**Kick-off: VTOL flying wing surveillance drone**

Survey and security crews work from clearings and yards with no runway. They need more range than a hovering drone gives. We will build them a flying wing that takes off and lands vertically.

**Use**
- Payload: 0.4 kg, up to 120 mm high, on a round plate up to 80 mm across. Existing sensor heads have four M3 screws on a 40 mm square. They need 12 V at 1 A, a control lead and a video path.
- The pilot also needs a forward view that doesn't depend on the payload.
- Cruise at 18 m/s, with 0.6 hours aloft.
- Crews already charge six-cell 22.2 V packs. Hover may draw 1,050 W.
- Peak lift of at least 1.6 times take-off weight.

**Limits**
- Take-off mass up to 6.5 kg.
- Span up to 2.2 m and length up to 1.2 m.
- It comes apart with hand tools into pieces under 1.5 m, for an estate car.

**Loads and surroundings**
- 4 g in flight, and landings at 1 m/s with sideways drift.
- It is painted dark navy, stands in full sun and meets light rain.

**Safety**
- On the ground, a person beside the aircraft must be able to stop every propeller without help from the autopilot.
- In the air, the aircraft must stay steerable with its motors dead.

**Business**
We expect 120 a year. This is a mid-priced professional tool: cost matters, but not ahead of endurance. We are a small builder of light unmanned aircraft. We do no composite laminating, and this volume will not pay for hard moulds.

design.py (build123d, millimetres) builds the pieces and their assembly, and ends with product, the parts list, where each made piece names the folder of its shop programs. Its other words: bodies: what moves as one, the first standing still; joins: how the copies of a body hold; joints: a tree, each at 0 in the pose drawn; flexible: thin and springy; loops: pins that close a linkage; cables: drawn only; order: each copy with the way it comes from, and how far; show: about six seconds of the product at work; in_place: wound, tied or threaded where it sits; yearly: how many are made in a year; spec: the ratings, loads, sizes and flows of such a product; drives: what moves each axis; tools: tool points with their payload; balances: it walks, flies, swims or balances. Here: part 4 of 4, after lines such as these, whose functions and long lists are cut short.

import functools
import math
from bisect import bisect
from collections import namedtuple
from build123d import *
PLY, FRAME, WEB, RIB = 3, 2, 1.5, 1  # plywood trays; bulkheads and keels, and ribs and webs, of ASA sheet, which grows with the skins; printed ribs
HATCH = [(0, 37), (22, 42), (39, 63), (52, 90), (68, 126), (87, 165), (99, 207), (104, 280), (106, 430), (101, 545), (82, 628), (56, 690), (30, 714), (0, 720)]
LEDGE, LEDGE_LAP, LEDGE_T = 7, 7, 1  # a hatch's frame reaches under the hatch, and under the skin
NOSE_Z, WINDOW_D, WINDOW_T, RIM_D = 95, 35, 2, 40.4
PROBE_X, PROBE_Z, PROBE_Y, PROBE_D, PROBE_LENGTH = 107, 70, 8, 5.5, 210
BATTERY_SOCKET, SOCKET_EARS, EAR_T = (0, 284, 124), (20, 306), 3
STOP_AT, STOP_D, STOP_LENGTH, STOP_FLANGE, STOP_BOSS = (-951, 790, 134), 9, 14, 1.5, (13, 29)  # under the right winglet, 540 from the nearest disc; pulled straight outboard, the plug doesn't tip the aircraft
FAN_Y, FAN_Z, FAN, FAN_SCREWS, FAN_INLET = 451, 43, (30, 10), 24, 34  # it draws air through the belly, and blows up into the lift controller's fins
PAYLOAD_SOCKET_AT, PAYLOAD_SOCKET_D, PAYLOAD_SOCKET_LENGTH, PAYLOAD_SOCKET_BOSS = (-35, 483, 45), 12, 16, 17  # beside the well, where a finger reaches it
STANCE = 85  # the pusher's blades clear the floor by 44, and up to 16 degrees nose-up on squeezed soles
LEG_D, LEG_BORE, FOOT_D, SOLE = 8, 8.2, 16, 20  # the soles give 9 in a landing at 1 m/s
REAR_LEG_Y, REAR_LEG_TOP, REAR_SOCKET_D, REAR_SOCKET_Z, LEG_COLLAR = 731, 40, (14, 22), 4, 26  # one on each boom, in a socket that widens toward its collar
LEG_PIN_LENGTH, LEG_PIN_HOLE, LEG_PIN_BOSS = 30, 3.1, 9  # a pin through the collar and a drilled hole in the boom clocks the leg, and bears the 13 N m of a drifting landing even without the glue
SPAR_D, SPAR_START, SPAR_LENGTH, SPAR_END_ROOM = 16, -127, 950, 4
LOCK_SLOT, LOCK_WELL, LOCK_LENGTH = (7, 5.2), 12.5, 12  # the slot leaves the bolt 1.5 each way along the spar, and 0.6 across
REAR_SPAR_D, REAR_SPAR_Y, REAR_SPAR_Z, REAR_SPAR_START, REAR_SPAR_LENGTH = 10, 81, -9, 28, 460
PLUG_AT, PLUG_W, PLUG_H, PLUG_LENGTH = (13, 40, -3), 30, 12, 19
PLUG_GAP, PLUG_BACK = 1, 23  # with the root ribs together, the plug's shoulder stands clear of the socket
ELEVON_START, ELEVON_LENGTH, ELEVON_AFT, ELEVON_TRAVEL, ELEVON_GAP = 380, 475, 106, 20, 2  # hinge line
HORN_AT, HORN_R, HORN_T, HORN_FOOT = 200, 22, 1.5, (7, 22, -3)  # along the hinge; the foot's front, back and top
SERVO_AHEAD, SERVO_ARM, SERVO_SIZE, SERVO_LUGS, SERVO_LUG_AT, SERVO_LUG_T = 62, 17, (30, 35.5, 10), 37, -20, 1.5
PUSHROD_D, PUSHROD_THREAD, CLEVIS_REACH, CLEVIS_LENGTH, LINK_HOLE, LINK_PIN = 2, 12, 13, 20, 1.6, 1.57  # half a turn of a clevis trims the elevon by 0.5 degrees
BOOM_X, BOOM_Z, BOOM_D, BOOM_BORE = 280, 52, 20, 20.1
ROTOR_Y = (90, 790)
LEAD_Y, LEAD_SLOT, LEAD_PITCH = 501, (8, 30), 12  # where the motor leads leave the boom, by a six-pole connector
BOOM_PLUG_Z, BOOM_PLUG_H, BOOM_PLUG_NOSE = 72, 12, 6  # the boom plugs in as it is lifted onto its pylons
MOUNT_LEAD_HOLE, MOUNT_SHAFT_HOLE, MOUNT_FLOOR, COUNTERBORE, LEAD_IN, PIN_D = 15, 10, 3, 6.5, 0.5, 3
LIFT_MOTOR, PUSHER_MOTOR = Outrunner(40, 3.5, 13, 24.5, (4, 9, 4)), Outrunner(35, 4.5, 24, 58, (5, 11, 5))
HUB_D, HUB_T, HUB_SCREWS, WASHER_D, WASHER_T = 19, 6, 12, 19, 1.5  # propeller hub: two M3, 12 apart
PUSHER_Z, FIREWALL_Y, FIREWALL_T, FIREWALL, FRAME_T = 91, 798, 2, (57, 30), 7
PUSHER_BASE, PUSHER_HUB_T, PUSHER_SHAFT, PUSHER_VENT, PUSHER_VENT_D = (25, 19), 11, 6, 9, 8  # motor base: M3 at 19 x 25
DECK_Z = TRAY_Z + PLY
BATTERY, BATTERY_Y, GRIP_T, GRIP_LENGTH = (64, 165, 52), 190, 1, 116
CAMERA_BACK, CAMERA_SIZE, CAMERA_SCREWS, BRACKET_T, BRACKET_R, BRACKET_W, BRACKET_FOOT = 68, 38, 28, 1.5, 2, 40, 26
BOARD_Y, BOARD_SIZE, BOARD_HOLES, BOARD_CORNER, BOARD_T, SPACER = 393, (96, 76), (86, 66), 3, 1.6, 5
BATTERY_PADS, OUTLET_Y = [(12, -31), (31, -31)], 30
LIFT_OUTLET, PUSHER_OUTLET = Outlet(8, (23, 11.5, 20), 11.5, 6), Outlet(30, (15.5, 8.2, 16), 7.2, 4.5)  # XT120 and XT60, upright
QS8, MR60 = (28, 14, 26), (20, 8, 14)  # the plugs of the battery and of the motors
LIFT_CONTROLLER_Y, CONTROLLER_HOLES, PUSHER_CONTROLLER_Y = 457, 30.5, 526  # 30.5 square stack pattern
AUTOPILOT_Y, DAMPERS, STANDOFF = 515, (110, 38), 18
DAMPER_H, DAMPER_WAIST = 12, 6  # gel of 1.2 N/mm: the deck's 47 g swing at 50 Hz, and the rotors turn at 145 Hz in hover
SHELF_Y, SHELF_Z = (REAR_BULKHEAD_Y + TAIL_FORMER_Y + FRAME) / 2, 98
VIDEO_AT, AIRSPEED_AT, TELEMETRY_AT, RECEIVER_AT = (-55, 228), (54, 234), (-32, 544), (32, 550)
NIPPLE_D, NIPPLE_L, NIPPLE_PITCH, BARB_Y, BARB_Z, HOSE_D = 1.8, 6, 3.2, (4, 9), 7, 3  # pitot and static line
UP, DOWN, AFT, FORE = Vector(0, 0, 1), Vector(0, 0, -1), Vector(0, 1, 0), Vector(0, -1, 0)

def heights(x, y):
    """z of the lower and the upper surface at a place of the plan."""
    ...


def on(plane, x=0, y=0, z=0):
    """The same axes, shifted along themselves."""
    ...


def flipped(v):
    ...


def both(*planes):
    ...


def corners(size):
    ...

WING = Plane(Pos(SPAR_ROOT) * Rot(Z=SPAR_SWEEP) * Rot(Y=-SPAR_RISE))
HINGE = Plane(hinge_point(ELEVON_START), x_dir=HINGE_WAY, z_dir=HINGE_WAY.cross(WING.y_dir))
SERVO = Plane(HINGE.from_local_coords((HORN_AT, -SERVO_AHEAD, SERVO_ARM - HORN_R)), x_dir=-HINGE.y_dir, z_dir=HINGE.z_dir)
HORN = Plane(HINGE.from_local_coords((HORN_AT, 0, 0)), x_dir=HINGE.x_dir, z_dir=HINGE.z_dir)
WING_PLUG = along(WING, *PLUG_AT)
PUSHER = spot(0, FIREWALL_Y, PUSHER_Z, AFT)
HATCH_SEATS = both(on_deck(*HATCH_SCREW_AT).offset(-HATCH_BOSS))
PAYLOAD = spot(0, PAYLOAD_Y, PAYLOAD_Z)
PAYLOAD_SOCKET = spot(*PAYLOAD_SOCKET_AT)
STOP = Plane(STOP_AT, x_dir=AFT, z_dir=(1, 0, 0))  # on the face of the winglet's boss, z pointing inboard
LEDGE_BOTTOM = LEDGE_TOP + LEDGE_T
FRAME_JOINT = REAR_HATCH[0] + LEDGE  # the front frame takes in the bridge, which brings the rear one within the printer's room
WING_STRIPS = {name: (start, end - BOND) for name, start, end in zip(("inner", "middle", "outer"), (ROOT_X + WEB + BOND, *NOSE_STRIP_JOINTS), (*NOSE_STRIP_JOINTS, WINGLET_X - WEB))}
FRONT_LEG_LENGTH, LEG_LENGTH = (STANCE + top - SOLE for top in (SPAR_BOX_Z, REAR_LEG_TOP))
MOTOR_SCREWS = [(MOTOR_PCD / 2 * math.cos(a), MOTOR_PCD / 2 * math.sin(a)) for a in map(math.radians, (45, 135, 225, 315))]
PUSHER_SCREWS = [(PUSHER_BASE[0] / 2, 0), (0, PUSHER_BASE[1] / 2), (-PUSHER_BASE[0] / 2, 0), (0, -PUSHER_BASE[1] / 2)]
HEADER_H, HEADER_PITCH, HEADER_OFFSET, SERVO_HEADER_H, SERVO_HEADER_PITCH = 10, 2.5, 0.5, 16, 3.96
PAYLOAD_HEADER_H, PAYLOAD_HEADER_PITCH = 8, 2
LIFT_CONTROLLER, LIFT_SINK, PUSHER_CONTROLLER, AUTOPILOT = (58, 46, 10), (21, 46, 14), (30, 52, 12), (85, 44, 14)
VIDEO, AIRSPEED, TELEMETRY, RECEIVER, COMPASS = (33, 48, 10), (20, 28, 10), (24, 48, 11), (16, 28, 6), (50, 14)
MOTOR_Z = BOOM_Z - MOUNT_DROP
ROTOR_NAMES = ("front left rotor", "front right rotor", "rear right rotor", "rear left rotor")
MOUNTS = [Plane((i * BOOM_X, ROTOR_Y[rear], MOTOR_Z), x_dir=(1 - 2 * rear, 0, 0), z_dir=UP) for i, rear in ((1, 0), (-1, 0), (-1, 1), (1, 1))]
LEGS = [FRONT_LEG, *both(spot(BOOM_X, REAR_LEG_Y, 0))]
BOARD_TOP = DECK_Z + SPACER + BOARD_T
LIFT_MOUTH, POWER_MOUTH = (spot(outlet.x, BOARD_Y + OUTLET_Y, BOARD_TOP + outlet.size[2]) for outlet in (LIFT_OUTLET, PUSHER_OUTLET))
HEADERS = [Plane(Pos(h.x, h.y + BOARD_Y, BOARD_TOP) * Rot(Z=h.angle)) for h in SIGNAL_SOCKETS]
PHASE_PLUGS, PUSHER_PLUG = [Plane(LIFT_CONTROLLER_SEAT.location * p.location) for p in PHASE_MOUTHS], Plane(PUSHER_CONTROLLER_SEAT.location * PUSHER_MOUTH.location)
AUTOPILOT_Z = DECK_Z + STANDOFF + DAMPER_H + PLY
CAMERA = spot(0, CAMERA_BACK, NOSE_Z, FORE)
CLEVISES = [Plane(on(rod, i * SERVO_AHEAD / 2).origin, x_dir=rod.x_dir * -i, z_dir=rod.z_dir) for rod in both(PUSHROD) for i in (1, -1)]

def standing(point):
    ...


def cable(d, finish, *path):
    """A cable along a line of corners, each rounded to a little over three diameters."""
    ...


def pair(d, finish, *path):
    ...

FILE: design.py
def wiring():
    red, black, grey, white = "red rubber", "black rubber", "grey rubber", "white rubber"
    plug, wing_at = (lambda x, z: WING_PLUG.from_local_coords((x, 0, z))), (lambda *p: WING.from_local_coords(p))
    _, socket_y, socket_z = BATTERY_SOCKET
    battery_top, port, lead_z = DECK_Z + GRIP_T + BATTERY[2], AUTOPILOT_Z + AUTOPILOT[2] / 2, MOTOR_Z + 3
    fore, aft = AUTOPILOT_Y - AUTOPILOT[1] / 2, AUTOPILOT_Y + AUTOPILOT[1] / 2
    lift_top, pusher_top, pusher_front = DECK_Z + SPACER + LIFT_CONTROLLER[2], DECK_Z + PUSHER_CONTROLLER[2], PUSHER_CONTROLLER_Y - 20
    cables = []
    for i, colour, (x, y) in zip((-1, 1), (red, black), BATTERY_PADS):
        lift, power = (on(mouth, i * outlet.pitch / 2, 0, outlet.size[2]).origin for mouth, outlet in ((LIFT_MOUTH, LIFT_OUTLET), (POWER_MOUTH, PUSHER_OUTLET)))
        cables += [
            cable(6.3, colour, (7 * i, BATTERY_Y - 10, battery_top), (7 * i, BATTERY_Y, socket_z), (7 * i, socket_y - QS8[2], socket_z)),
            cable(6.3, colour, (7 * i, socket_y + QS8[2], socket_z), (7 * i, socket_y + 36, socket_z), (x, BOARD_Y + y, socket_z), (x, BOARD_Y + y, BOARD_TOP)),
            cable(5, colour, lift, lift + UP * 18, (5.5 * i, LIFT_CONTROLLER_Y + 3, lift.Z + 18), (5.5 * i, LIFT_CONTROLLER_Y + 3, lift_top)),
            cable(3.5, colour, power, power + UP * 13, (power.X, 450, power.Z + 13), (power.X - 8, 478, 88), (6 * i, pusher_front, 88), (6 * i, pusher_front, pusher_top))]
    for j, slot, rotor, phases in zip((-1, 1), (-8, -2), ROTOR_Y, PHASE_PLUGS):
        start, duct = phases.offset(MR60[2]).origin, LEAD_Y + LEAD_PITCH / 2 * j
        cables += pair(4.5, black, start, (70 + 6 * j, start.Y, start.Z), (94 + 5 * j, 426 + 2 * j, 94), plug(slot, -56 + 3 * j), plug(slot, -PLUG_LENGTH))
        cables += pair(4.5, black, plug(slot, PLUG_GAP + PLUG_BACK), plug(slot, 40), (236 - 2 * j, LEAD_Y - 16 + 3.5 * j, 104), (BOOM_X, duct, 104), (BOOM_X, duct, BOOM_PLUG_Z + BOOM_PLUG_H))
        under_leg_pin = [(BOOM_X, REAR_LEG_Y, BOOM_Z - 5)] if rotor > REAR_LEG_Y else []
        cables += pair(4.5, black, (BOOM_X, duct, BOOM_PLUG_Z - BOOM_PLUG_H / 2), (BOOM_X, duct, BOOM_Z - 2), *under_leg_pin, (BOOM_X, rotor - 35 * j, BOOM_Z - 2), (BOOM_X, rotor - 20.5 * j, lead_z))
    cables += pair(2.4, grey, (AUTOPILOT[0] / 2, AUTOPILOT_Y - 10, port), (80, AUTOPILOT_Y - 10, 108), plug(7, -66) + UP * 6, plug(7, -40), plug(7, -PLUG_LENGTH))
    cables += pair(2.4, grey, plug(7, PLUG_GAP + PLUG_BACK), plug(7, 31), wing_at(62, 56, -11), wing_at(100, 67, -9), wing_at(185, 65, -8), wing_at(235, 58, -8), wing_at(390, 58, -7),
                   wing_at(460, 44, -6), SERVO.from_local_coords((0, -60, 0)), SERVO.from_local_coords((0, -3 - SERVO_SIZE[1], 0)))
    to_autopilot, to_video, to_fan, to_stop = (HEADERS[k].offset(HEADER_H).origin for k in (0, 2, 4, 5))
    to_payload = HEADERS[3].offset(PAYLOAD_HEADER_H).origin
    to_servos, (vx, vy), video_top = HEADERS[1].offset(SERVO_HEADER_H).origin, VIDEO_AT, DECK_Z + VIDEO[2]
    tail, (px, py, pz) = PUSHER_PLUG.offset(MR60[2]).origin, PAYLOAD_SOCKET.offset(PAYLOAD_SOCKET_LENGTH).origin
    cables += [
        cable(6, black, tail, (0, 595, tail.Z), (PUSHER_VENT, 700, PUSHER_Z - PUSHER_VENT), on(PUSHER, PUSHER_VENT, PUSHER_VENT, PUSHER_MOTOR.base + 0.5).origin),
        cable(3, red, to_autopilot, (to_autopilot.X, to_autopilot.Y, 96), (-38, fore - 16, port), (-38, fore, port)),
        cable(3.4, red, to_servos, (to_servos.X, to_servos.Y, port), (-30, fore - 14, port), (-30, fore, port)),
        *(cable(1.6, colour, to_video + aside, Vector(to_video.X, to_video.Y, 124) + aside, Vector(-39, 295, 124) + aside, Vector(vx + 9, vy + 19, 124) + aside, Vector(vx + 9, vy + 19, video_top) + aside)
          for colour, aside in ((red, Vector(-1, 0, 0)), (black, Vector(1, 0, 0)))),
        cable(3, black, CAMERA.origin, (0, 86, NOSE_Z), (-42, 92, NOSE_Z), (-42, 150, 108), (vx + 9, vy + 12, 108), (vx + 9, vy + 12, video_top)),
        cable(1.6, white, CAMERA.origin + (4, 0, 0), (4, 84, NOSE_Z), (40, 92, NOSE_Z), (40, 150, 108), (35, 215, 124), (35, 440, 124), (33, fore - 14, port), (33, fore, port)),
        cable(1.6, red, (8, FAN_Y - FAN[0] / 2, FAN_Z + 6), (8, 420, FAN_Z + 6), (2, 351, FAN_Z + 6), (2, 351, 92), (to_fan.X, to_fan.Y, 92), to_fan),
        cable(2.2, red, (px + 3, py, pz), (px + 3, py, 92), (-24, 456, 96), (-24, 400, 100), (to_payload.X, to_payload.Y, 100), to_payload),
        cable(2, white, (px + 1, py + 3, pz), (px + 1, py + 3, port), (px + 1, fore, port)),
        cable(2.6, black, (px - 3, py, pz), (px - 3, py, 94), (-54, 450, 104), (-54, 400, 124), (-48, 295, 124), (vx + 2, vy + 19, 124), (vx + 2, vy + 19, video_top)),
        cable(2, white, (*AIRSPEED_AT, DECK_Z + AIRSPEED[2]), (*AIRSPEED_AT, 124), (39, 295, 124), (42, 440, 124), (38, fore - 14, port), (38, fore, port)),
        cable(2.6, white, (-18, fore, port), (-18, fore - 10, port), (-7, LIFT_CONTROLLER_Y + 14, port), (-7, LIFT_CONTROLLER_Y + 14, lift_top)),
        cable(2, white, (0, aft, port), (0, aft + 10, port), (0, aft + 10, pusher_top)),
        cable(3, black, (10, aft, port), (10, 560, port), (0, SHELF_Y - COMPASS[0] / 2, SHELF_Z + PLY + 5)),
        cable(2.4, white, (TELEMETRY_AT[0], aft, port), (TELEMETRY_AT[0], aft + 10, port), (TELEMETRY_AT[0], aft + 10, DECK_Z + TELEMETRY[2])),
        cable(2, white, (RECEIVER_AT[0], aft, port), (RECEIVER_AT[0], aft + 10, port), (RECEIVER_AT[0], aft + 10, DECK_Z + RECEIVER[2])),
        # the stop plug's four wires: from the board to the right wing plug, then under the main spar and ahead of it to the tip
        cable(2.4, red, *map(flipped, (plug(3, -PLUG_LENGTH) + DOWN * 2.5, plug(3, -35) + DOWN * 2.5, Vector(100, 400, 84), Vector(52, to_stop.Y, 90))), (to_stop.X, to_stop.Y, 90), to_stop),
        cable(2.4, red, *map(flipped, (plug(3, PLUG_GAP + PLUG_BACK) + DOWN * 2.5, plug(3, 33) + DOWN * 2.5, wing_at(56, 43, -17), wing_at(62, 0, -15), wing_at(85, -40, -1), wing_at(800, -40, 1))),
              (-912, *STOP_AT[1:]), STOP.offset(STOP_LENGTH).origin)]
    for i, y in zip((-1, 1), BARB_Y):
        x, y = PROBE_X + i * NIPPLE_PITCH / 2, AIRSPEED_AT[1] + y
        cables.append(cable(HOSE_D, "clear", (x, PROBE_Y + PROBE_LENGTH + NIPPLE_L, PROBE_Z), (x, y, PROBE_Z), (AIRSPEED_AT[0] + AIRSPEED[0] / 2 + NIPPLE_L, y, DECK_Z + BARB_Z)))
    return cables


# ================================================================ the product
NAVY, SIDES = "#2a4668 paint", ("Left", "Right")
LIFT_NAME, PUSHER_NAME = "brushless outrunner motor 3513, 650 rpm/V, 22.2 V 650 W", "brushless outrunner motor 2824, 550 rpm/V, 22.2 V 750 W, M6 left-hand shaft"
SERVO_NAME = "thin wing servo 30 x 35 x 10, metal gears, 7.4 V, 0.81 N m"


def made(material, finish, *names):
    return {name: {"folder": name.lower().replace(" ", "_"), "material": material, "finish": finish} for name in names}


def bought(what, finish, grams, material=None, threads=()):
    return {"bought": what, "finish": finish, "grams": grams, **({"material": material} if material else {}), **({"threads": list(threads)} if threads else {})}


def carbon_stock(what, grams):
    return bought(f"carbon fibre {what}", "#1c1c1e plastic", grams, "carbon fibre")


def thread(d, pitch, x, y, start, end, male=False):
    return {"male": male, "d": d, "pitch": pitch, "from": [x, y, start], "to": [x, y, end]}


def many(name, *numbers):
    return [f"{name}-{n}" for n in numbers]


def run(name, first, count):
    return many(name, *range(first, first + count))


def put(names, way=None, travel=30):
    return {"put": [names] if isinstance(names, str) else names, **({"from": list(way), "travel": travel} if way else {})}


def lift_motor(n):
    return many("Lift stator", n) + many("Lift windings", n) + run("Lift bearing", 2 * n - 1, 2) + many("Lift magnet ring", n) + many("Lift bell", n)


def lift_propeller_name(n):
    return f"{'Clockwise' if n % 2 else 'Anticlockwise'} propeller-{(n + 1) // 2}"


# the piece that holds each insert and each magnet; the second half of the magnets lies on the first
INSERT_HOSTS = (run("Tray block", 1, 8) + ["Firewall frame-1"] * 4 + [f"{side} hardpoint-1" for side in SIDES for _ in range(4)]
                + ["Spar box-1"] * 2 + ["Rear hatch frame-1"] * 2 + ["Payload mount-1"] * 4 + ["Spar box-1"] + run("Rear leg socket", 1, 2))
MAGNET_HOSTS = {"Hatch magnet": ["Front hatch frame-1"] * 2 + ["Front hatch-1"] * 2,
                "Cover magnet": [f"{side} {part}-1" for part in ("hardpoint", "oval cover") for side in SIDES for _ in range(2)]}
BLOCK_HOSTS = ["Nose former-1", "Keel-1", "Nose former-1", "Keel-2", "Keel-1", "Keel-1", "Keel-2", "Keel-2"]
BULKHEADS = ["Nose former", "Front bulkhead", "Middle bulkhead", "Rear bulkhead", "Tail former"]
THREADED_RIBS = ["Nose rib", "Inner rib", "Bay rib", "Middle rib", "Servo rib", "Outer rib"]
WING_PLATES = [*THREADED_RIBS, "End rib", "Tip rib", "Shear web", "Hinge web"]
ON_BOARD = ["Lift socket-1", "Power socket-1", "Autopilot header-1", "Servo header-1", *run("Video header", 1, 2), "Payload header-1", "Stop header-1"]
STRINGER_NAMES = ["Front stringer", "Rear stringer"]
BODY_SKINS = ["Lower body skin-1", "Upper body skin-1"]


def held_by(host, name, hosts):
    return [f"{name}-{n}" for n, h in enumerate(hosts, 1) if h == host]


def magnets_in(host):
    return [magnet for name, hosts in MAGNET_HOSTS.items() for magnet in held_by(host, name, hosts)]


def inserts_in(host):
    return held_by(host, "Insert", INSERT_HOSTS)


def with_magnets(cover):
    return {"group": cover[:-2].lower(), "steps": [put(cover), put(magnets_in(cover), DOWN, 12)]}


def hook_in(hatch_name, ledge_y, angle, back):
    """A hatch goes in with its rear raised: its tongues slide under the ledge at ledge_y, and it swings down."""
    pivot = (0, ledge_y, heights(0, ledge_y)[1] - LEDGE_BOTTOM)
    return {"put": [hatch_name], "turn": {"at": standing(pivot), "axis": [1, 0, 0], "angle": angle}, "path": [back, [0, 0, 70]]}

def wing_steps(n, side):
    """One wing with its elevon, servo and boom."""
    turn = (lambda v: v) if n == 1 else flipped
    out, hinge, aft, below = turn(WING.x_dir), turn(HINGE.x_dir), turn(HINGE.y_dir), turn(-HINGE.z_dir)
    front, rear, name = n, 5 - n, side.lower()
    leg_socket = {"group": f"{name} leg socket", "steps": [put(f"Rear leg socket-{n}"), put(inserts_in(f"Rear leg socket-{n}"), FORE, 10)]}
    root_block = {"group": f"{name} root block", "steps": [put(f"{side} root block-1"), put(f"Lock insert-{n}", turn(WING.z_dir), 12)]}
    boom = [put(f"Boom-{n}"), put(f"Boom clamp-{2 * n - 1}", FORE, 380), put(f"Boom clamp-{2 * n}", AFT, 200), leg_socket, put(f"@{name} leg socket", AFT, 55),
            put(f"Leg pin-{n}", turn(Vector(1, 0, 0)), LEG_PIN_LENGTH + 5), put(f"Boom plug-{n}", UP, 12),
            put(f"Motor mount-{front}", FORE), put(f"Motor mount-{rear}", AFT), put(many("Mount pin", front, rear), DOWN, 12),
            put(lift_motor(front), UP), put(lift_motor(rear), UP), put(run("Motor screw", 4 * front - 3, 4) + run("Motor screw", 4 * rear - 3, 4), DOWN, 15)]
    elevon = [put(f"{side} inner elevon-1"), put(f"{side} outer elevon-1", hinge, 15), put(f"Horn-{n}", below, 20),
              put(run("Hinge lug", 3 * n - 2, 3), -aft, 12), put(f"Hinge rod-{n}", hinge, ELEVON_LENGTH + 5)]
    link = [put(f"Pushrod-{n}"), *(put(f"{part}-{k}", -CLEVISES[k - 1].x_dir, 25) for k in (2 * n - 1, 2 * n) for part in ("Jam nut", "Clevis"))]
    hardpoint = f"{side} hardpoint-1"
    steps = [
        put(hardpoint), put([*inserts_in(hardpoint), f"Boom socket-{n}"], DOWN, 30), put(magnets_in(hardpoint), UP, 20),
        put([f"Main spar-{n}", f"Rear spar-{n}"], out, 320), root_block, put(f"@{name} root block", -out, 190), put(f"Wing root rib-{n}", -out, 190), put(f"Wing plug-{n}", -out, 50),
        *(put(f"{plate}-{n}", out, 700) for plate in THREADED_RIBS), put([f"Shear web-{n}", f"{side} servo frame-1", *(f"{strip}-{n}" for strip in STRINGER_NAMES)], UP, 40),
        put(f"Hinge web-{n}", aft, 70), put(f"Tip rib-{n}", out, 40),
        put(f"{side} lower skin-1", DOWN, 70), *(put(f"{side} {strip} strip-1", UP, 30) for strip in WING_STRIPS), put(f"End rib-{n}", UP, 30), put(f"{side} upper skin-1", UP, 60),
        put(f"{side} winglet-1", out, 40), *([put("Stop socket-1", -STOP.z_dir, 25)] if side == "Right" else []), {"group": f"{name} elevon", "steps": elevon}, put(f"@{name} elevon", aft, 90),
        put([f"Servo-{n}", f"Servo arm-{n}"], below, 30), put(run("Servo screw", 2 * n - 1, 2), below, 20), {"group": f"{name} link", "steps": link}, put(f"@{name} link", below, 15),
        put(f"{side} servo cover-1", below, 25), put(run("Cover screw", 4 * n - 3, 4), below, 15),
        {"group": f"{name} boom", "steps": boom}, put(f"@{name} boom", DOWN, 40), put(run("Clamp screw", 4 * n - 3, 4), DOWN, 25),
        put(f"Leg-{n}", DOWN, 45), put(f"Leg screw-{n + 1}", FORE, 12), put(f"Foot-{n + 1}", DOWN, 15),
        with_magnets(f"{side} oval cover-1"), put(f"@{name} oval cover", UP, 70)]
    return [{"group": f"{name} wing", "steps": steps}, put(f"@{name} wing", out, 190), put(f"Wing lock bolt-{n}", turn(-WING.z_dir), 30)]


def wing_joins(n, side):
    upper, lower, hardpoint, winglet, servo_frame, flange, root_block, body_strip = (
        f"{side} {part}-1" for part in ("upper skin", "lower skin", "hardpoint", "winglet", "servo frame", "root flange", "root block", "body strip"))
    bonded = [(upper, lower), (servo_frame, upper), (servo_frame, f"Middle rib-{n}"), (servo_frame, f"Servo rib-{n}"), (winglet, f"Tip rib-{n}"), (f"Wing plug-{n}", root_block),
              (f"Hinge rod-{n}", f"{side} inner elevon-1"), (f"{side} inner elevon-1", f"{side} outer elevon-1"), (f"Horn-{n}", f"{side} inner elevon-1"),
              (f"Motor mount-{n}", f"Boom-{n}"), (f"Motor mount-{5 - n}", f"Boom-{n}"), (root_block, f"Wing root rib-{n}"),
              (flange, "Spar joiner-1"), (flange, f"Body root rib-{n}"), (flange, BODY_SKINS[0]), (f"Keel-{n}", "Front leg socket-1"), (f"Keel-{n}", BODY_SKINS[0]),
              (f"Rear leg socket-{n}", f"Boom-{n}"), (f"Leg pin-{n}", f"Rear leg socket-{n}"), (f"Boom plug-{n}", f"Boom-{n}"), (f"Boom socket-{n}", hardpoint)]
    bonded += [(part, skin) for part in (f"Body root rib-{n}", body_strip) for skin in BODY_SKINS]
    bonded += [(f"{plate}-{n}", f"{name}-1") for plate, names in (("Keel", BULKHEADS[1:3]), ("Body root rib", BULKHEADS[1:4])) for name in names]
    bonded += [(f"Shear web-{n}", f"{plate}-{n}") for plate in THREADED_RIBS] + [(f"Hinge web-{n}", f"{plate}-{n}") for plate in THREADED_RIBS[2:]]
    bonded += [(part, f"{spar} spar-{n}") for part in (hardpoint, root_block) for spar in ("Main", "Rear")]  # the shell is fast to the spars at its root and the hardpoint only
    bonded += [(f"{strip}-{n}", part) for strip in STRINGER_NAMES for part in (upper, hardpoint, f"Inner rib-{n}")] + [(f"Front stringer-{n}", f"Bay rib-{n}")]
    inside = [hardpoint, *(f"{side} {strip} strip-1" for strip in WING_STRIPS), *(f"{plate}-{n}" for plate in ("Wing root rib", *WING_PLATES))]
    bonded += [(part, skin) for part in inside for skin in (upper, lower)]
    bonded += [(lug, f"Hinge web-{n}") for lug in run("Hinge lug", 3 * n - 2, 3)]
    return [*([*p, "glue"] for p in bonded), *([clamp, f"Boom-{n}", "clamp"] for clamp in run("Boom clamp", 2 * n - 1, 2)), [f"Wing socket-{n}", flange, "snap"],
            [f"Lock insert-{n}", root_block, "press"]]  # the insert is melted in


def elevon_joints(side):
    turn, name = (lambda v: v) if side == "Left" else flipped, side.lower()
    axis = list(HINGE.x_dir if side == "Left" else -flipped(HINGE.x_dir))  # on both sides, plus raises the trailing edge
    return [{"name": f"{name} elevon", "type": "hinge", "on": "frame", "moves": f"{name} elevon", "at": standing(turn(HORN.origin)), "axis": axis, "range": [-ELEVON_TRAVEL, ELEVON_TRAVEL]},
            {"name": f"{name} servo", "type": "hinge", "on": "frame", "moves": f"{name} servo arm", "at": standing(turn(SERVO.origin)), "axis": axis},
            {"name": f"{name} pushrod", "type": "hinge", "on": f"{name} servo arm", "moves": f"{name} pushrod", "at": standing(turn(SERVO.from_local_coords((0, 0, -SERVO_ARM)))), "axis": axis}]


def spinning(turns, pusher_turns=0):
    return {**{name: 360 * turns * (-1) ** n for n, name in enumerate(ROTOR_NAMES, 1)}, "pusher": 360 * pusher_turns}


product = {
    "name": "VTOL flying wing surveillance drone",
    "yearly": 120,
    "pieces": {
        **made("ASA", NAVY, "Lower body skin", "Upper body skin", *(f"{side} {half} skin" for side in SIDES for half in ("upper", "lower"))),
        **made("PA12", NAVY, "Front hatch", "Rear hatch", "Front hatch frame", "Rear hatch frame", "Nose rim",
               *(f"{side} {name}" for side in SIDES for name in ("winglet", "inner elevon", "outer elevon", "oval cover", "servo cover"))),
        **made("PA12", "black plastic", "Spar box", "Tray block", "Payload mount", "Fan inlet", "Front leg socket", "Rear leg socket", "Probe mount", "Firewall frame",
               *(f"{side} {name}" for side in SIDES for name in ("hardpoint", "servo frame", "root flange", "root block", "body strip", "inner strip", "middle strip", "outer strip"))),
        **made("ASA", "dark grey plastic", *BULKHEADS, "Keel", "Body root rib", "Wing root rib", *WING_PLATES, *STRINGER_NAMES, "Hinge lug"),
        **made("plywood", "plywood", "Battery tray", "Equipment tray", "Autopilot deck", "Compass shelf"),
        **made("aluminium 6061-T6", "black anodised", "Motor mount", "Boom clamp", "Spar joiner"),
        **made("aluminium 6061-T6", "aluminium", "Spinner"),
        **made("aluminium 5052-H32", "aluminium", "Propeller washer", "Firewall", "Camera bracket", "Horn"),
        **made("stainless steel 304", "stainless steel", "Pushrod"),  # hard-drawn wire
        **made("acrylic", "#26262a plastic", "Window"),  # smoked clear sheet, through which the camera sees
        **made("rubber", "black rubber", "Grip pad"),
        **made("FR4", "green", "Power board"),
        "Main spar": carbon_stock(f"tube 16 x 14 x {SPAR_LENGTH}, with an outer ply of glass", 70),
        "Rear spar": carbon_stock(f"tube 10 x 8 x {REAR_SPAR_LENGTH}", 20.4),
        "Boom": carbon_stock("tube 20 x 18 x 648, slotted and drilled", 59),
        "Hinge rod": carbon_stock("rod 2 x 475", 2.3),
        "Front leg": carbon_stock(f"rod 8 x {FRONT_LEG_LENGTH}", 11.7),
        "Leg": carbon_stock(f"rod 8 x {LEG_LENGTH}", 8.1),
        "Foot": bought("rubber buffer foot 16 x 30 for 8 mm rod, 40 N/mm", "black rubber", 6, "rubber"),
        "Probe": bought("pitot-static probe 5.5 x 210, with two nipples", "#1c1c1e plastic", 9),
        "Lift stator": bought(LIFT_NAME, "aluminium", 45, threads=[thread(3, 0.5, x, y, 0, LIFT_MOTOR.base) for x, y in MOTOR_SCREWS]),
        "Lift windings": bought(LIFT_NAME, "copper", 22),
        "Lift bearing": bought(LIFT_NAME, "steel", 1),
        "Lift magnet ring": bought(LIFT_NAME, "black paint", 25),
        "Lift bell": bought(LIFT_NAME, "aluminium", 11, threads=[thread(3, 0.5, i * HUB_SCREWS / 2, 0, LIFT_MOTOR.seat, LIFT_MOTOR.seat - 4.5) for i in (-1, 1)]),
        "Clockwise propeller": bought("carbon propeller 265 x 115, clockwise", "#38383a plastic", 12),
        "Anticlockwise propeller": bought("carbon propeller 265 x 115, anticlockwise", "#38383a plastic", 12),
        "Pusher stator": bought(PUSHER_NAME, "aluminium", 55, threads=[thread(3, 0.5, x, y, 0, PUSHER_MOTOR.base) for x, y in PUSHER_SCREWS]),
        "Pusher windings": bought(PUSHER_NAME, "copper", 28),
        "Pusher bearing": bought(PUSHER_NAME, "steel", 2),
        "Pusher magnet ring": bought(PUSHER_NAME, "black paint", 36),
        "Pusher bell": bought(PUSHER_NAME, "aluminium", 24, threads=[{**thread(PUSHER_SHAFT, 1, 0, 0, PUSHER_MOTOR.seat + 6, PUSHER_MOTOR.seat + PUSHER_HUB_T + 11, True), "left": True}]),
        "Pusher propeller": bought("glass-filled nylon propeller 264 x 178", "#38383a plastic", 20),
        "Servo": bought(SERVO_NAME, "#8a1f24 paint", 24),
        "Servo arm": bought(SERVO_NAME, "black plastic", 2),
        "Clevis": {**bought("spring steel clevis M2, pin 1.57", "steel", 0.8, "spring steel",
                            [{"male": False, "d": PUSHROD_D, "pitch": 0.4, "from": [CLEVIS_LENGTH, 0, 0], "to": [CLEVIS_REACH - 1, 0, 0]}]), "flexible": True},
        "Wing socket": bought("keyed wing connector, floating socket with latches, 6 x 25 A (40 A peak) and 7 signal poles", "green plastic", 7),
        "Wing plug": bought("keyed wing connector, plug, 6 x 25 A (40 A peak) and 7 signal poles", "green plastic", 7),
        "Boom socket": bought("boom connector, socket, 6 poles of 2.5 at 4.5 pitch, 25 A, 40 A peak", "yellow plastic", 5),
        "Boom plug": bought("boom connector, plug with boot, 6 poles of 2.5 at 4.5 pitch, 25 A, 40 A peak", "yellow plastic", 5),
        "Lead bush": bought("rubber cable bush 6 x 8", "black rubber", 0.2, "rubber"),
        **{f"{name} hatch seal": bought("self-adhesive soft foam tape 4 x 2, 5 kPa at 30 %", "black rubber", 1.5, "foam") for name in ("Front", "Rear")},
        "Battery": bought("lithium-polymer pack 6S 22.2 V 8 Ah 25 C, with 150 A fuse, protection and thermistor", "#30343c plastic", 1050),
        "Strap": bought("hook-and-loop battery strap 20 x 300", "black fabric", 5, "fabric"),
        "Battery socket": bought("QS8 socket with ears, 8 mm contacts, 150 A", "black plastic", 17),
        "Battery plug": bought("QS8-S anti-spark plug, 8 mm contacts, 150 A", "black plastic", 17),
        "Lift socket": bought("XT120 board socket, 120 A", "yellow plastic", 8),
        "Lift plug": bought("XT120 plug, 120 A", "yellow plastic", 8),
        "Power socket": bought("XT60-F board socket, 60 A", "yellow plastic", 4),
        "Power plug": bought("XT60 plug, 60 A", "yellow plastic", 4),
        "Phase plug": bought("MR60 three-pole plug, 30 A, 60 A peak", "yellow plastic", 4),
        "Pusher plug": bought("MR60 three-pole plug, 30 A, 60 A peak", "yellow plastic", 4),
        "Autopilot header": bought("JST XA 6-pole header with latching plug, 3 A", "white plastic", 1.2),
        "Servo header": bought("JST VH 2-pole header with plug, 10 A", "white plastic", 1.2),
        "Video header": bought("JST XH 2-pole header with plug, 3 A", "white plastic", 0.4),
        "Payload header": bought("JST PH 2-pole header with plug, 2 A", "white plastic", 0.3),
        "Stop header": bought("JST XA 4-pole header with latching plug, gold contacts, 3 A", "white plastic", 0.8),
        "Lift controller": bought("four-channel brushless motor controller 6S, 4 x 45 A, with heat sink and four MR60 sockets", "#20242a paint", 56),
        "Fan": bought("fan 30 x 30 x 10, 12 V 1.5 W, 10 cubic metres an hour, sealed against spray", "black plastic", 8, "PBT-GF30"),
        "Payload socket": bought("sealed 12-pole push-pull panel socket, 12 mm, 2 A", "black plastic", 4),
        "Pusher controller": bought("brushless motor controller 6S, 60 A, with MR60 socket", "#20242a paint", 40),
        "Autopilot": bought("autopilot with gyroscopes, accelerometers and barometer, 5 V 2.5 W", "dark grey plastic", 35),
        "Compass": bought("satellite receiver with compass, 5 V 1 W", "black plastic", 30),
        "Airspeed sensor": bought("digital airspeed sensor, 5 V", "green plastic", 5),
        "Telemetry radio": bought("telemetry radio with aerial, 5 V 1 W", "black plastic", 22),
        "Receiver": bought("control receiver with aerial, 5 V", "black plastic", 6),
        "Video transmitter": bought("digital video transmitter with two inputs, aerial, heat sink and fan, 12 V 9 W", "dark grey paint", 50),
        "Camera": bought("zoom block camera 38 x 38 x 64 with serial control, 12 V 3 W", "black plastic", 150, threads=[thread(2, 0.4, x, y, 0, 5) for x, y in corners((CAMERA_SCREWS,) * 2)]),
        "Stop socket": bought("sealed 4-pole panel socket, 9 mm, gold contacts, 36 V 2 A", "black plastic", 3),
        "Stop plug": bought("pull-out plug for the 9 mm panel socket, with two links and a pull ring, parts at 10 N", "red plastic", 4),
        "Standoff": bought("aluminium hexagon standoff M3 x 18", "aluminium", 0.9, "aluminium 6061-T6", [thread(3, 0.5, 0, 0, 0, STANDOFF)]),
        "Damper": bought("silicone gel bobbin damper 8 x 12, 1.2 N/mm, M3 stud and M3 bush", "black rubber", 1.5, threads=[thread(3, 0.5, 0, 0, 0, -5, True), thread(3, 0.5, 0, 0, DAMPER_H, DAMPER_H - 4)]),
        "Spacer": bought("nylon spacer 6 x 3.2 x 5", "white plastic", 0.1, "PA6"),
        "Wing lock bolt": bought("flanged button screw ISO 7380-2 M4 x 12, with locking patch", "stainless steel", 1.9, "stainless steel 304", [thread(4, 0.7, 0, 0, 0, -LOCK_LENGTH, True)]),
        "Hatch screw": {"bought": "ISO10642 M3x10", "material": "stainless steel 316", "finish": NAVY},  # not magnetic
        "Leg pin": {"bought": f"ISO2338 {PIN_D}x{LEG_PIN_LENGTH}", "material": "stainless steel 316", "finish": "stainless steel"},  # it lies on carbon, in the wet
        **{name: {"bought": size} for name, size in {
            "Insert": "INSERT M3x5", "Lock insert": "INSERT M4x6", "Hatch magnet": "MAGNET 8x4", "Cover magnet": "MAGNET 6x3", "Mount pin": "ISO2338 3x6", "Lock nut": "ISO10511 M3", "Jam nut": "ISO4032 M2",
            "Servo screw": "TAPPING 2.2x6.5", "Cover screw": "TAPPING 2.2x9.5", "Fan screw": "TAPPING 2.9x9.5", "Leg screw": "ISO4026 M3x6", "Clamp screw": "ISO4762 M3x16",
            "Motor screw": "ISO7380 M3x6", "Propeller screw": "ISO7380 M3x12", "Firewall screw": "ISO4762 M3x6", "Tray screw": "ISO7380 M3x8", "Camera screw": "ISO7045 M2x5",
            "Board screw": "ISO7380 M3x16", "Standoff screw": "ISO7380 M3x8", "Deck screw": "ISO7380 M3x6", "Socket screw": "ISO7380 M3x8"}.items()},
    },
    "bodies": {
        "frame": ["Lower body skin-1"],
        **{name: [f"Lift bell-{n}", f"Lift magnet ring-{n}", lift_propeller_name(n), f"Propeller washer-{n}", *run("Propeller screw", 2 * n - 1, 2)] for n, name in enumerate(ROTOR_NAMES, 1)},
        "pusher": ["Pusher bell-1", "Pusher magnet ring-1", "Pusher propeller-1", "Spinner-1"],
        **{f"{side.lower()} {name}": members for n, side in enumerate(SIDES, 1) for name, members in (
            ("elevon", [f"{side} inner elevon-1", f"{side} outer elevon-1", f"Horn-{n}", f"Hinge rod-{n}"]), ("servo arm", [f"Servo arm-{n}"]), ("pushrod", [f"Pushrod-{n}", *run("Clevis", 2 * n - 1, 2), *run("Jam nut", 2 * n - 1, 2)]))},
    },
    "joins": [
        *wing_joins(1, "Left"), *wing_joins(2, "Right"),
        *([a, b, "glue"] for a, b in (
            BODY_SKINS, ("Window-1", "Nose rim-1"), ("Probe mount-1", "Lower body skin-1"), ("Probe-1", "Probe mount-1"), ("Stop socket-1", "Right winglet-1"),
            ("Spar box-1", "Front bulkhead-1"), ("Spar joiner-1", "Spar box-1"), ("Spar joiner-1", "Middle bulkhead-1"), ("Payload mount-1", "Lower body skin-1"),
            ("Payload socket-1", "Payload mount-1"), ("Fan inlet-1", "Lower body skin-1"), ("Front leg socket-1", "Front bulkhead-1"), ("Front leg socket-1", "Lower body skin-1"),
            *((f"{name} hatch frame-1", other) for name in ("Front", "Rear") for other in ("Upper body skin-1", f"{name} hatch seal-1")), ("Front hatch frame-1", "Rear hatch frame-1"),
            ("Compass shelf-1", "Rear bulkhead-1"), ("Compass shelf-1", "Tail former-1"), ("Grip pad-1", "Battery tray-1"))),
        *([a, b, "glue"] for a, b in (  # these units stick on foam tape and peel off for a change
            ("Video transmitter-1", "Battery tray-1"), ("Airspeed sensor-1", "Battery tray-1"), ("Pusher controller-1", "Equipment tray-1"),
            ("Telemetry radio-1", "Equipment tray-1"), ("Receiver-1", "Equipment tray-1"), ("Autopilot-1", "Autopilot deck-1"), ("Compass-1", "Compass shelf-1"))),
        *([f"{name}-1", skin, "glue"] for name in ("Nose rim", "Firewall frame", *BULKHEADS) for skin in BODY_SKINS if (name, skin) != ("Nose former", BODY_SKINS[1])),
        *([f"Tray block-{n}", host, "glue"] for n, host in enumerate(BLOCK_HOSTS, 1)),
        *([f"Insert-{n}", host, "press"] for n, host in enumerate(INSERT_HOSTS, 1)),  # knurled, and melted in with a hot iron
        *([f"{name}-{n}", host, "glue"] for name, hosts in MAGNET_HOSTS.items() for n, host in enumerate(hosts, 1)),
        *([*many(name, n, n + pairs), "magnet"] for name, pairs in (("Hatch magnet", 2), ("Cover magnet", 4)) for n in range(1, pairs + 1)),
        *([f"Mount pin-{n}", f"Motor mount-{n}", "press"] for n in range(1, 5)),
        *([f"Foot-{n}", leg, "press"] for n, leg in enumerate(["Front leg-1", *run("Leg", 1, 2)], 1)),
        *([strap, other, "tie"] for strap in run("Strap", 1, 2) for other in ("Battery-1", "Battery tray-1")),  # shut by hook and loop
        *([part, "Power board-1", "solder"] for part in ON_BOARD),
        *([plug, socket, "press"] for plug, socket in (  # sprung contacts hold them, and a hand pulls them
            *((f"{name} plug-1", f"{name} socket-1") for name in ("Battery", "Lift", "Power")), ("Pusher plug-1", "Pusher controller-1"),
            *((plug, "Lift controller-1") for plug in run("Phase plug", 1, 4)))),
        ["Lead bush-1", "Firewall-1", "press"],
        ["Stop plug-1", "Stop socket-1", "press"],
    ],
    "joints": [
        *({"name": name, "type": "hinge", "on": "frame", "moves": name, "at": standing(m.origin), "axis": [0, 0, 1]} for name, m in zip(ROTOR_NAMES, MOUNTS)),
        {"name": "pusher", "type": "hinge", "on": "frame", "moves": "pusher", "at": standing(PUSHER.origin), "axis": [0, -1, 0]},
        *elevon_joints("Left"), *elevon_joints("Right"),
    ],
    "loops": [{"between": [f"{side.lower()} pushrod", f"{side.lower()} elevon"], "at": standing(horn.from_local_coords((0, 0, -HORN_R))), "axis": list(horn.x_dir)}
              for side, horn in zip(SIDES, both(HORN))],
    "drives": [
        # 29 A at 0.0147 N m/A give 0.42 N m and 26 N of thrust at 11,900 rpm, 1.8 times the 5.9 kg at take-off; hover then takes 0.23 N m at 8,850 rpm
        *({"joint": name, "by": [f"Lift stator-{n}", f"Lift bell-{n}"], "rated": 0.28, "peak": 0.42, "speed": 71400, "brake": False} for n, name in enumerate(ROTOR_NAMES, 1)),
        {"joint": "pusher", "by": ["Pusher stator-1", "Pusher bell-1"], "rated": 0.4, "peak": 0.58, "speed": 60000, "brake": False},
        # the servo's 0.81 N m and 750 degrees a second, through arms of 17 and 22
        *({"joint": f"{side.lower()} elevon", "by": [f"Servo-{n}", f"Servo arm-{n}"], "rated": 0.35, "peak": 1.0, "speed": 580, "brake": False} for n, side in enumerate(SIDES, 1)),
    ],
    "tools": [{"on": "Payload mount-1", "at": standing(PAYLOAD.origin), "payload_kg": 0.4}],  # it moves the balance point 6 aft; the fixed nose camera is the pilot's, and belongs to the aircraft
    "balances": True,
    # Rails, all from the 22.2 V 8 Ah pack and its 150 A fuse, through the 150 A anti-spark plug (the isolator), 8 AWG leads and the power board's shunt; 145 A at most, for seconds in transition, for there the autopilot cuts back the pusher.
    # Behind the board's switch, five P-channel FETs, which cuts all five propeller drives when the stop plug is pulled:
    #   22.2 V, 47 A in hover and 116 A at most: 120 A fuse, XT120 and 10 AWG to the lift controller; from it an MR60 and three 16 AWG PTFE phases (16 A in hover, 29 at most) to each lift motor, by the wing and boom connectors.
    #   22.2 V, 34 A at most: 40 A fuse, XT60 and 14 AWG to the pusher controller; from it an MR60 and three twisted 14 AWG PTFE phases, through the firewall's bush and the motor's base, to its windings.
    # Ahead of the switch, so that the aircraft glides under control without its motors, each converter behind its own fuse:
    #   5 V, 3 A: autopilot header, with the current, the voltage and a signal from each stop contact; the autopilot feeds compass, airspeed sensor, receiver and telemetry radio, each by its own lead.
    #   7.4 V, 5 A (both servos stalled draw 4.8): servo header and 18 AWG to the autopilot's servo rail; from it a 22 AWG three-wire lead to each elevon servo, by the wing connector.
    #   12 V, 2.2 A: one video header each, wired alike, to the video transmitter and the lift controller's fan; a 1.5 A fuse, the payload header and 24 AWG to the payload socket. The camera's lead carries its supply and video.
    # The stop plug closes two contacts, each on its own pair of wires through the right wing plug to the stop header: either keeps the switch shut, and nothing else does. Pulling the plug opens it without the autopilot, which goes on steering.
    # The autopilot takes off only if it has seen both contacts open, then closed, since the pack was plugged in, for two wires chafed together would hold the switch shut. It drives both controllers by signal leads, and obeys the transmitter's kill switch. No motor has a brake or a sensor.
    # Serial leads from the autopilot work the camera's zoom, and aim and trigger the payload through its socket; the payload's video goes from there to the transmitter's second input.
    "cables": wiring(),
    # Boom sockets are glued while they are mated, and the front leg's socket with the rod in it, so that they line up. The nose former and the tail former are set by a jig, and the cables are laid before the skins close
    "order": [
        put("Lower body skin-1"),
        {"group": "body frame", "steps": [
            put("Front bulkhead-1"), put("Front leg socket-1", AFT, 15),
            {"group": "spar box", "steps": [put("Spar box-1"), put(inserts_in("Spar box-1")[:2], UP, 12), put(inserts_in("Spar box-1")[2], FORE, 12)]},
            put("@spar box", AFT, 30), put(run("Keel", 1, 2), DOWN, 30), put("Spar joiner-1", UP, 70), put("Middle bulkhead-1", UP, 110),
            *(step for n, (side, out) in enumerate(zip(SIDES, (WING.x_dir, flipped(WING.x_dir))), 1) for step in (
                {"group": f"{side.lower()} root flange", "steps": [put(f"{side} root flange-1"), put(f"Wing socket-{n}", out, 50)]}, put(f"@{side.lower()} root flange", out, 25))),
            put("Body root rib-1", (1, 0, 0), 15), put("Rear bulkhead-1", (-1, 0, 0), 15), put("Body root rib-2", (-1, 0, 0), 15)]},
        {"group": "payload mount", "steps": [put("Payload mount-1"), put([*inserts_in("Payload mount-1"), "Payload socket-1"], DOWN, 20)]}, put("@payload mount", UP, 60),
        put("@body frame", UP, 130), put(["Nose former-1", "Tail former-1", "Nose rim-1", "Probe mount-1", "Fan inlet-1"], UP, 90), put([f"{side} body strip-1" for side in SIDES], UP, 40),
        put(run("Tray block", 1, 8), UP, 90), put(run("Insert", 1, 8), UP, 90),
        {"group": "firewall frame", "steps": [put("Firewall frame-1"), put(inserts_in("Firewall frame-1"), AFT, 10)]}, put("@firewall frame", UP, 50),
        {"group": "deck", "steps": [
            put("Upper body skin-1"),
            {"group": "front hatch frame", "steps": [put("Front hatch frame-1"), put(magnets_in("Front hatch frame-1"), UP, 20)]}, put("@front hatch frame", DOWN, 80),
            {"group": "rear hatch frame", "steps": [put("Rear hatch frame-1"), *(put(name, seat.z_dir, 15) for name, seat in zip(inserts_in("Rear hatch frame-1"), HATCH_SEATS))]},
            put("@rear hatch frame", DOWN, 80), put(["Front hatch seal-1", "Rear hatch seal-1"], UP, 70)]},
        put("@deck", UP, 90), put(["Window-1", "Probe-1"], FORE, 70), put("Front leg-1", DOWN, 70), put("Leg screw-1", FORE, 14), put("Foot-1", DOWN, 15),
        put("Fan-1", UP, 120), put(run("Fan screw", 1, 2), DOWN, 15),
        {"group": "pusher drive", "steps": [
            put("Firewall-1"), put("Lead bush-1", FORE, 8), put(["Pusher stator-1", "Pusher windings-1", *run("Pusher bearing", 1, 2), "Pusher magnet ring-1", "Pusher bell-1"], AFT, 15),
            put(run("Firewall screw", 1, 4), FORE, 12)]},
        {"put": ["@pusher drive"], "path": [[0, 4, 0], [0, 0, -50]]}, {"put": run("Firewall screw", 5, 4), "path": [[0, 10, 0], [0, 0, -40]]},
        {"group": "rear tray", "steps": [
            put("Equipment tray-1"), put(run("Spacer", 1, 8), UP, 10), {"group": "power board", "steps": [put("Power board-1"), put(ON_BOARD, UP, 10)]},
            put("@power board", UP, 20), put(["Lift plug-1", "Power plug-1", "Lift controller-1"], UP, 20), put(run("Board screw", 1, 8), UP, 25), put(run("Lock nut", 1, 8), DOWN, 12),
            put(["Pusher controller-1", "Telemetry radio-1", "Receiver-1", *run("Standoff", 1, 4)], UP, 20), put(run("Standoff screw", 1, 4), DOWN, 12), put(run("Damper", 1, 4), UP, 12),
            put("Autopilot deck-1", UP, 30), put(run("Deck screw", 1, 4), UP, 12), put("Autopilot-1", UP, 20)]},
        put("@rear tray", UP, 120), put("Compass shelf-1", UP, 50), put(run("Tray screw", 5, 4), UP, 110), put("Compass-1", UP, 50),
        *({"put": [name], "path": [list(p.z_dir * 8), [0, 0, 100]]} for name, p in zip(run("Phase plug", 1, 4), PHASE_PLUGS)), {"put": ["Pusher plug-1"], "path": [[0, 7.5, 0], [0, -1.5, 16], [0, 0, 80]]},
        put("Battery socket-1", UP, 60), put(run("Socket screw", 1, 2), UP, 60),
        {"group": "front tray", "steps": [put("Battery tray-1"), put(["Grip pad-1", "Video transmitter-1", "Airspeed sensor-1"], UP, 15), {"put": run("Strap", 1, 2), "in_place": "threaded"}]},
        put("@front tray", UP, 110),
        {"group": "camera", "steps": [put("Camera bracket-1"), put("Camera-1", FORE, 10), put(run("Camera screw", 1, 4), AFT, 12)]},
        {"put": ["@camera"], "path": [[0, 0, 1.2], [0, 90, 0], [0, 0, 110]]}, put(run("Tray screw", 1, 4), UP, 110),
        *wing_steps(1, "Left"), *wing_steps(2, "Right"),
        put("Battery-1", UP, 110), {"put": ["Battery plug-1"], "path": [[0, -12, 0], [0, 0, 60]]},
        put([lift_propeller_name(n) for n in range(1, 5)], UP, 8), put(run("Propeller washer", 1, 4), UP, 10), put(run("Propeller screw", 1, 8), UP, 16),
        put("Pusher propeller-1", AFT, 30), put("Spinner-1", AFT, 20),
        hook_in("Rear hatch-1", FRAME_JOINT, 1.5, [0, 4.5, 0]), *(put(f"Hatch screw-{n}", seat.z_dir, 20) for n, seat in enumerate(HATCH_SEATS, 1)),
        with_magnets("Front hatch-1"), hook_in("@front hatch", HATCH[0][1] + LEDGE, 2.5, [0, 5.5, 2]),
        put("Stop plug-1", -STOP.z_dir, 25),
    ],
    "show": [
        {"move": {"left elevon": 20, "right elevon": 20}, "seconds": 0.5},
        {"move": {"left elevon": -20, "right elevon": -20}, "seconds": 0.7},
        {"move": {"left elevon": 0, "right elevon": 0, **spinning(1)}, "seconds": 0.6, "steady": True},
        {"move": spinning(6), "seconds": 1.4, "steady": True},
        {"move": {**spinning(10, 3), "left elevon": 6, "right elevon": 6}, "seconds": 1.2, "steady": True},
        {"move": {**spinning(11, 6), "left elevon": 18, "right elevon": -18}, "seconds": 0.8, "steady": True},
        {"move": {"pusher": 360 * 9, "left elevon": -18, "right elevon": 18}, "seconds": 0.8, "steady": True},
        {"move": {"pusher": 360 * 11, "left elevon": 0, "right elevon": 0}, "seconds": 0.6, "steady": True},
    ],
    "spec": {"grams": 4600, "size": [2000, 1005, None], "volts": 22.2, "watts": 1050, "run_hours": 0.6,
             "loads": [{"on": "Main spar-1", "newtons": 83, "way": [0, 0, 1], "at": standing(on(WING, 360).origin)},  # a wing's lift at 4 g; the right side bears the same loads
                       *({"on": f"Motor mount-{n}", "newtons": 26, "way": [0, 0, 1], "at": standing(MOUNTS[n - 1].origin)} for n in (1, 4)),  # full thrust
                       *({"on": leg, "newtons": newtons, "way": [0.45, 0, 0.9], "at": standing(p.offset(SOLE - STANCE).origin)}
                         for leg, newtons, p in zip(("Front leg-1", "Leg-1"), (400, 240), LEGS)),  # a landing at 1 m/s with drift
                       {"on": "Firewall-1", "newtons": 20, "way": [0, -1, 0]}]},
}
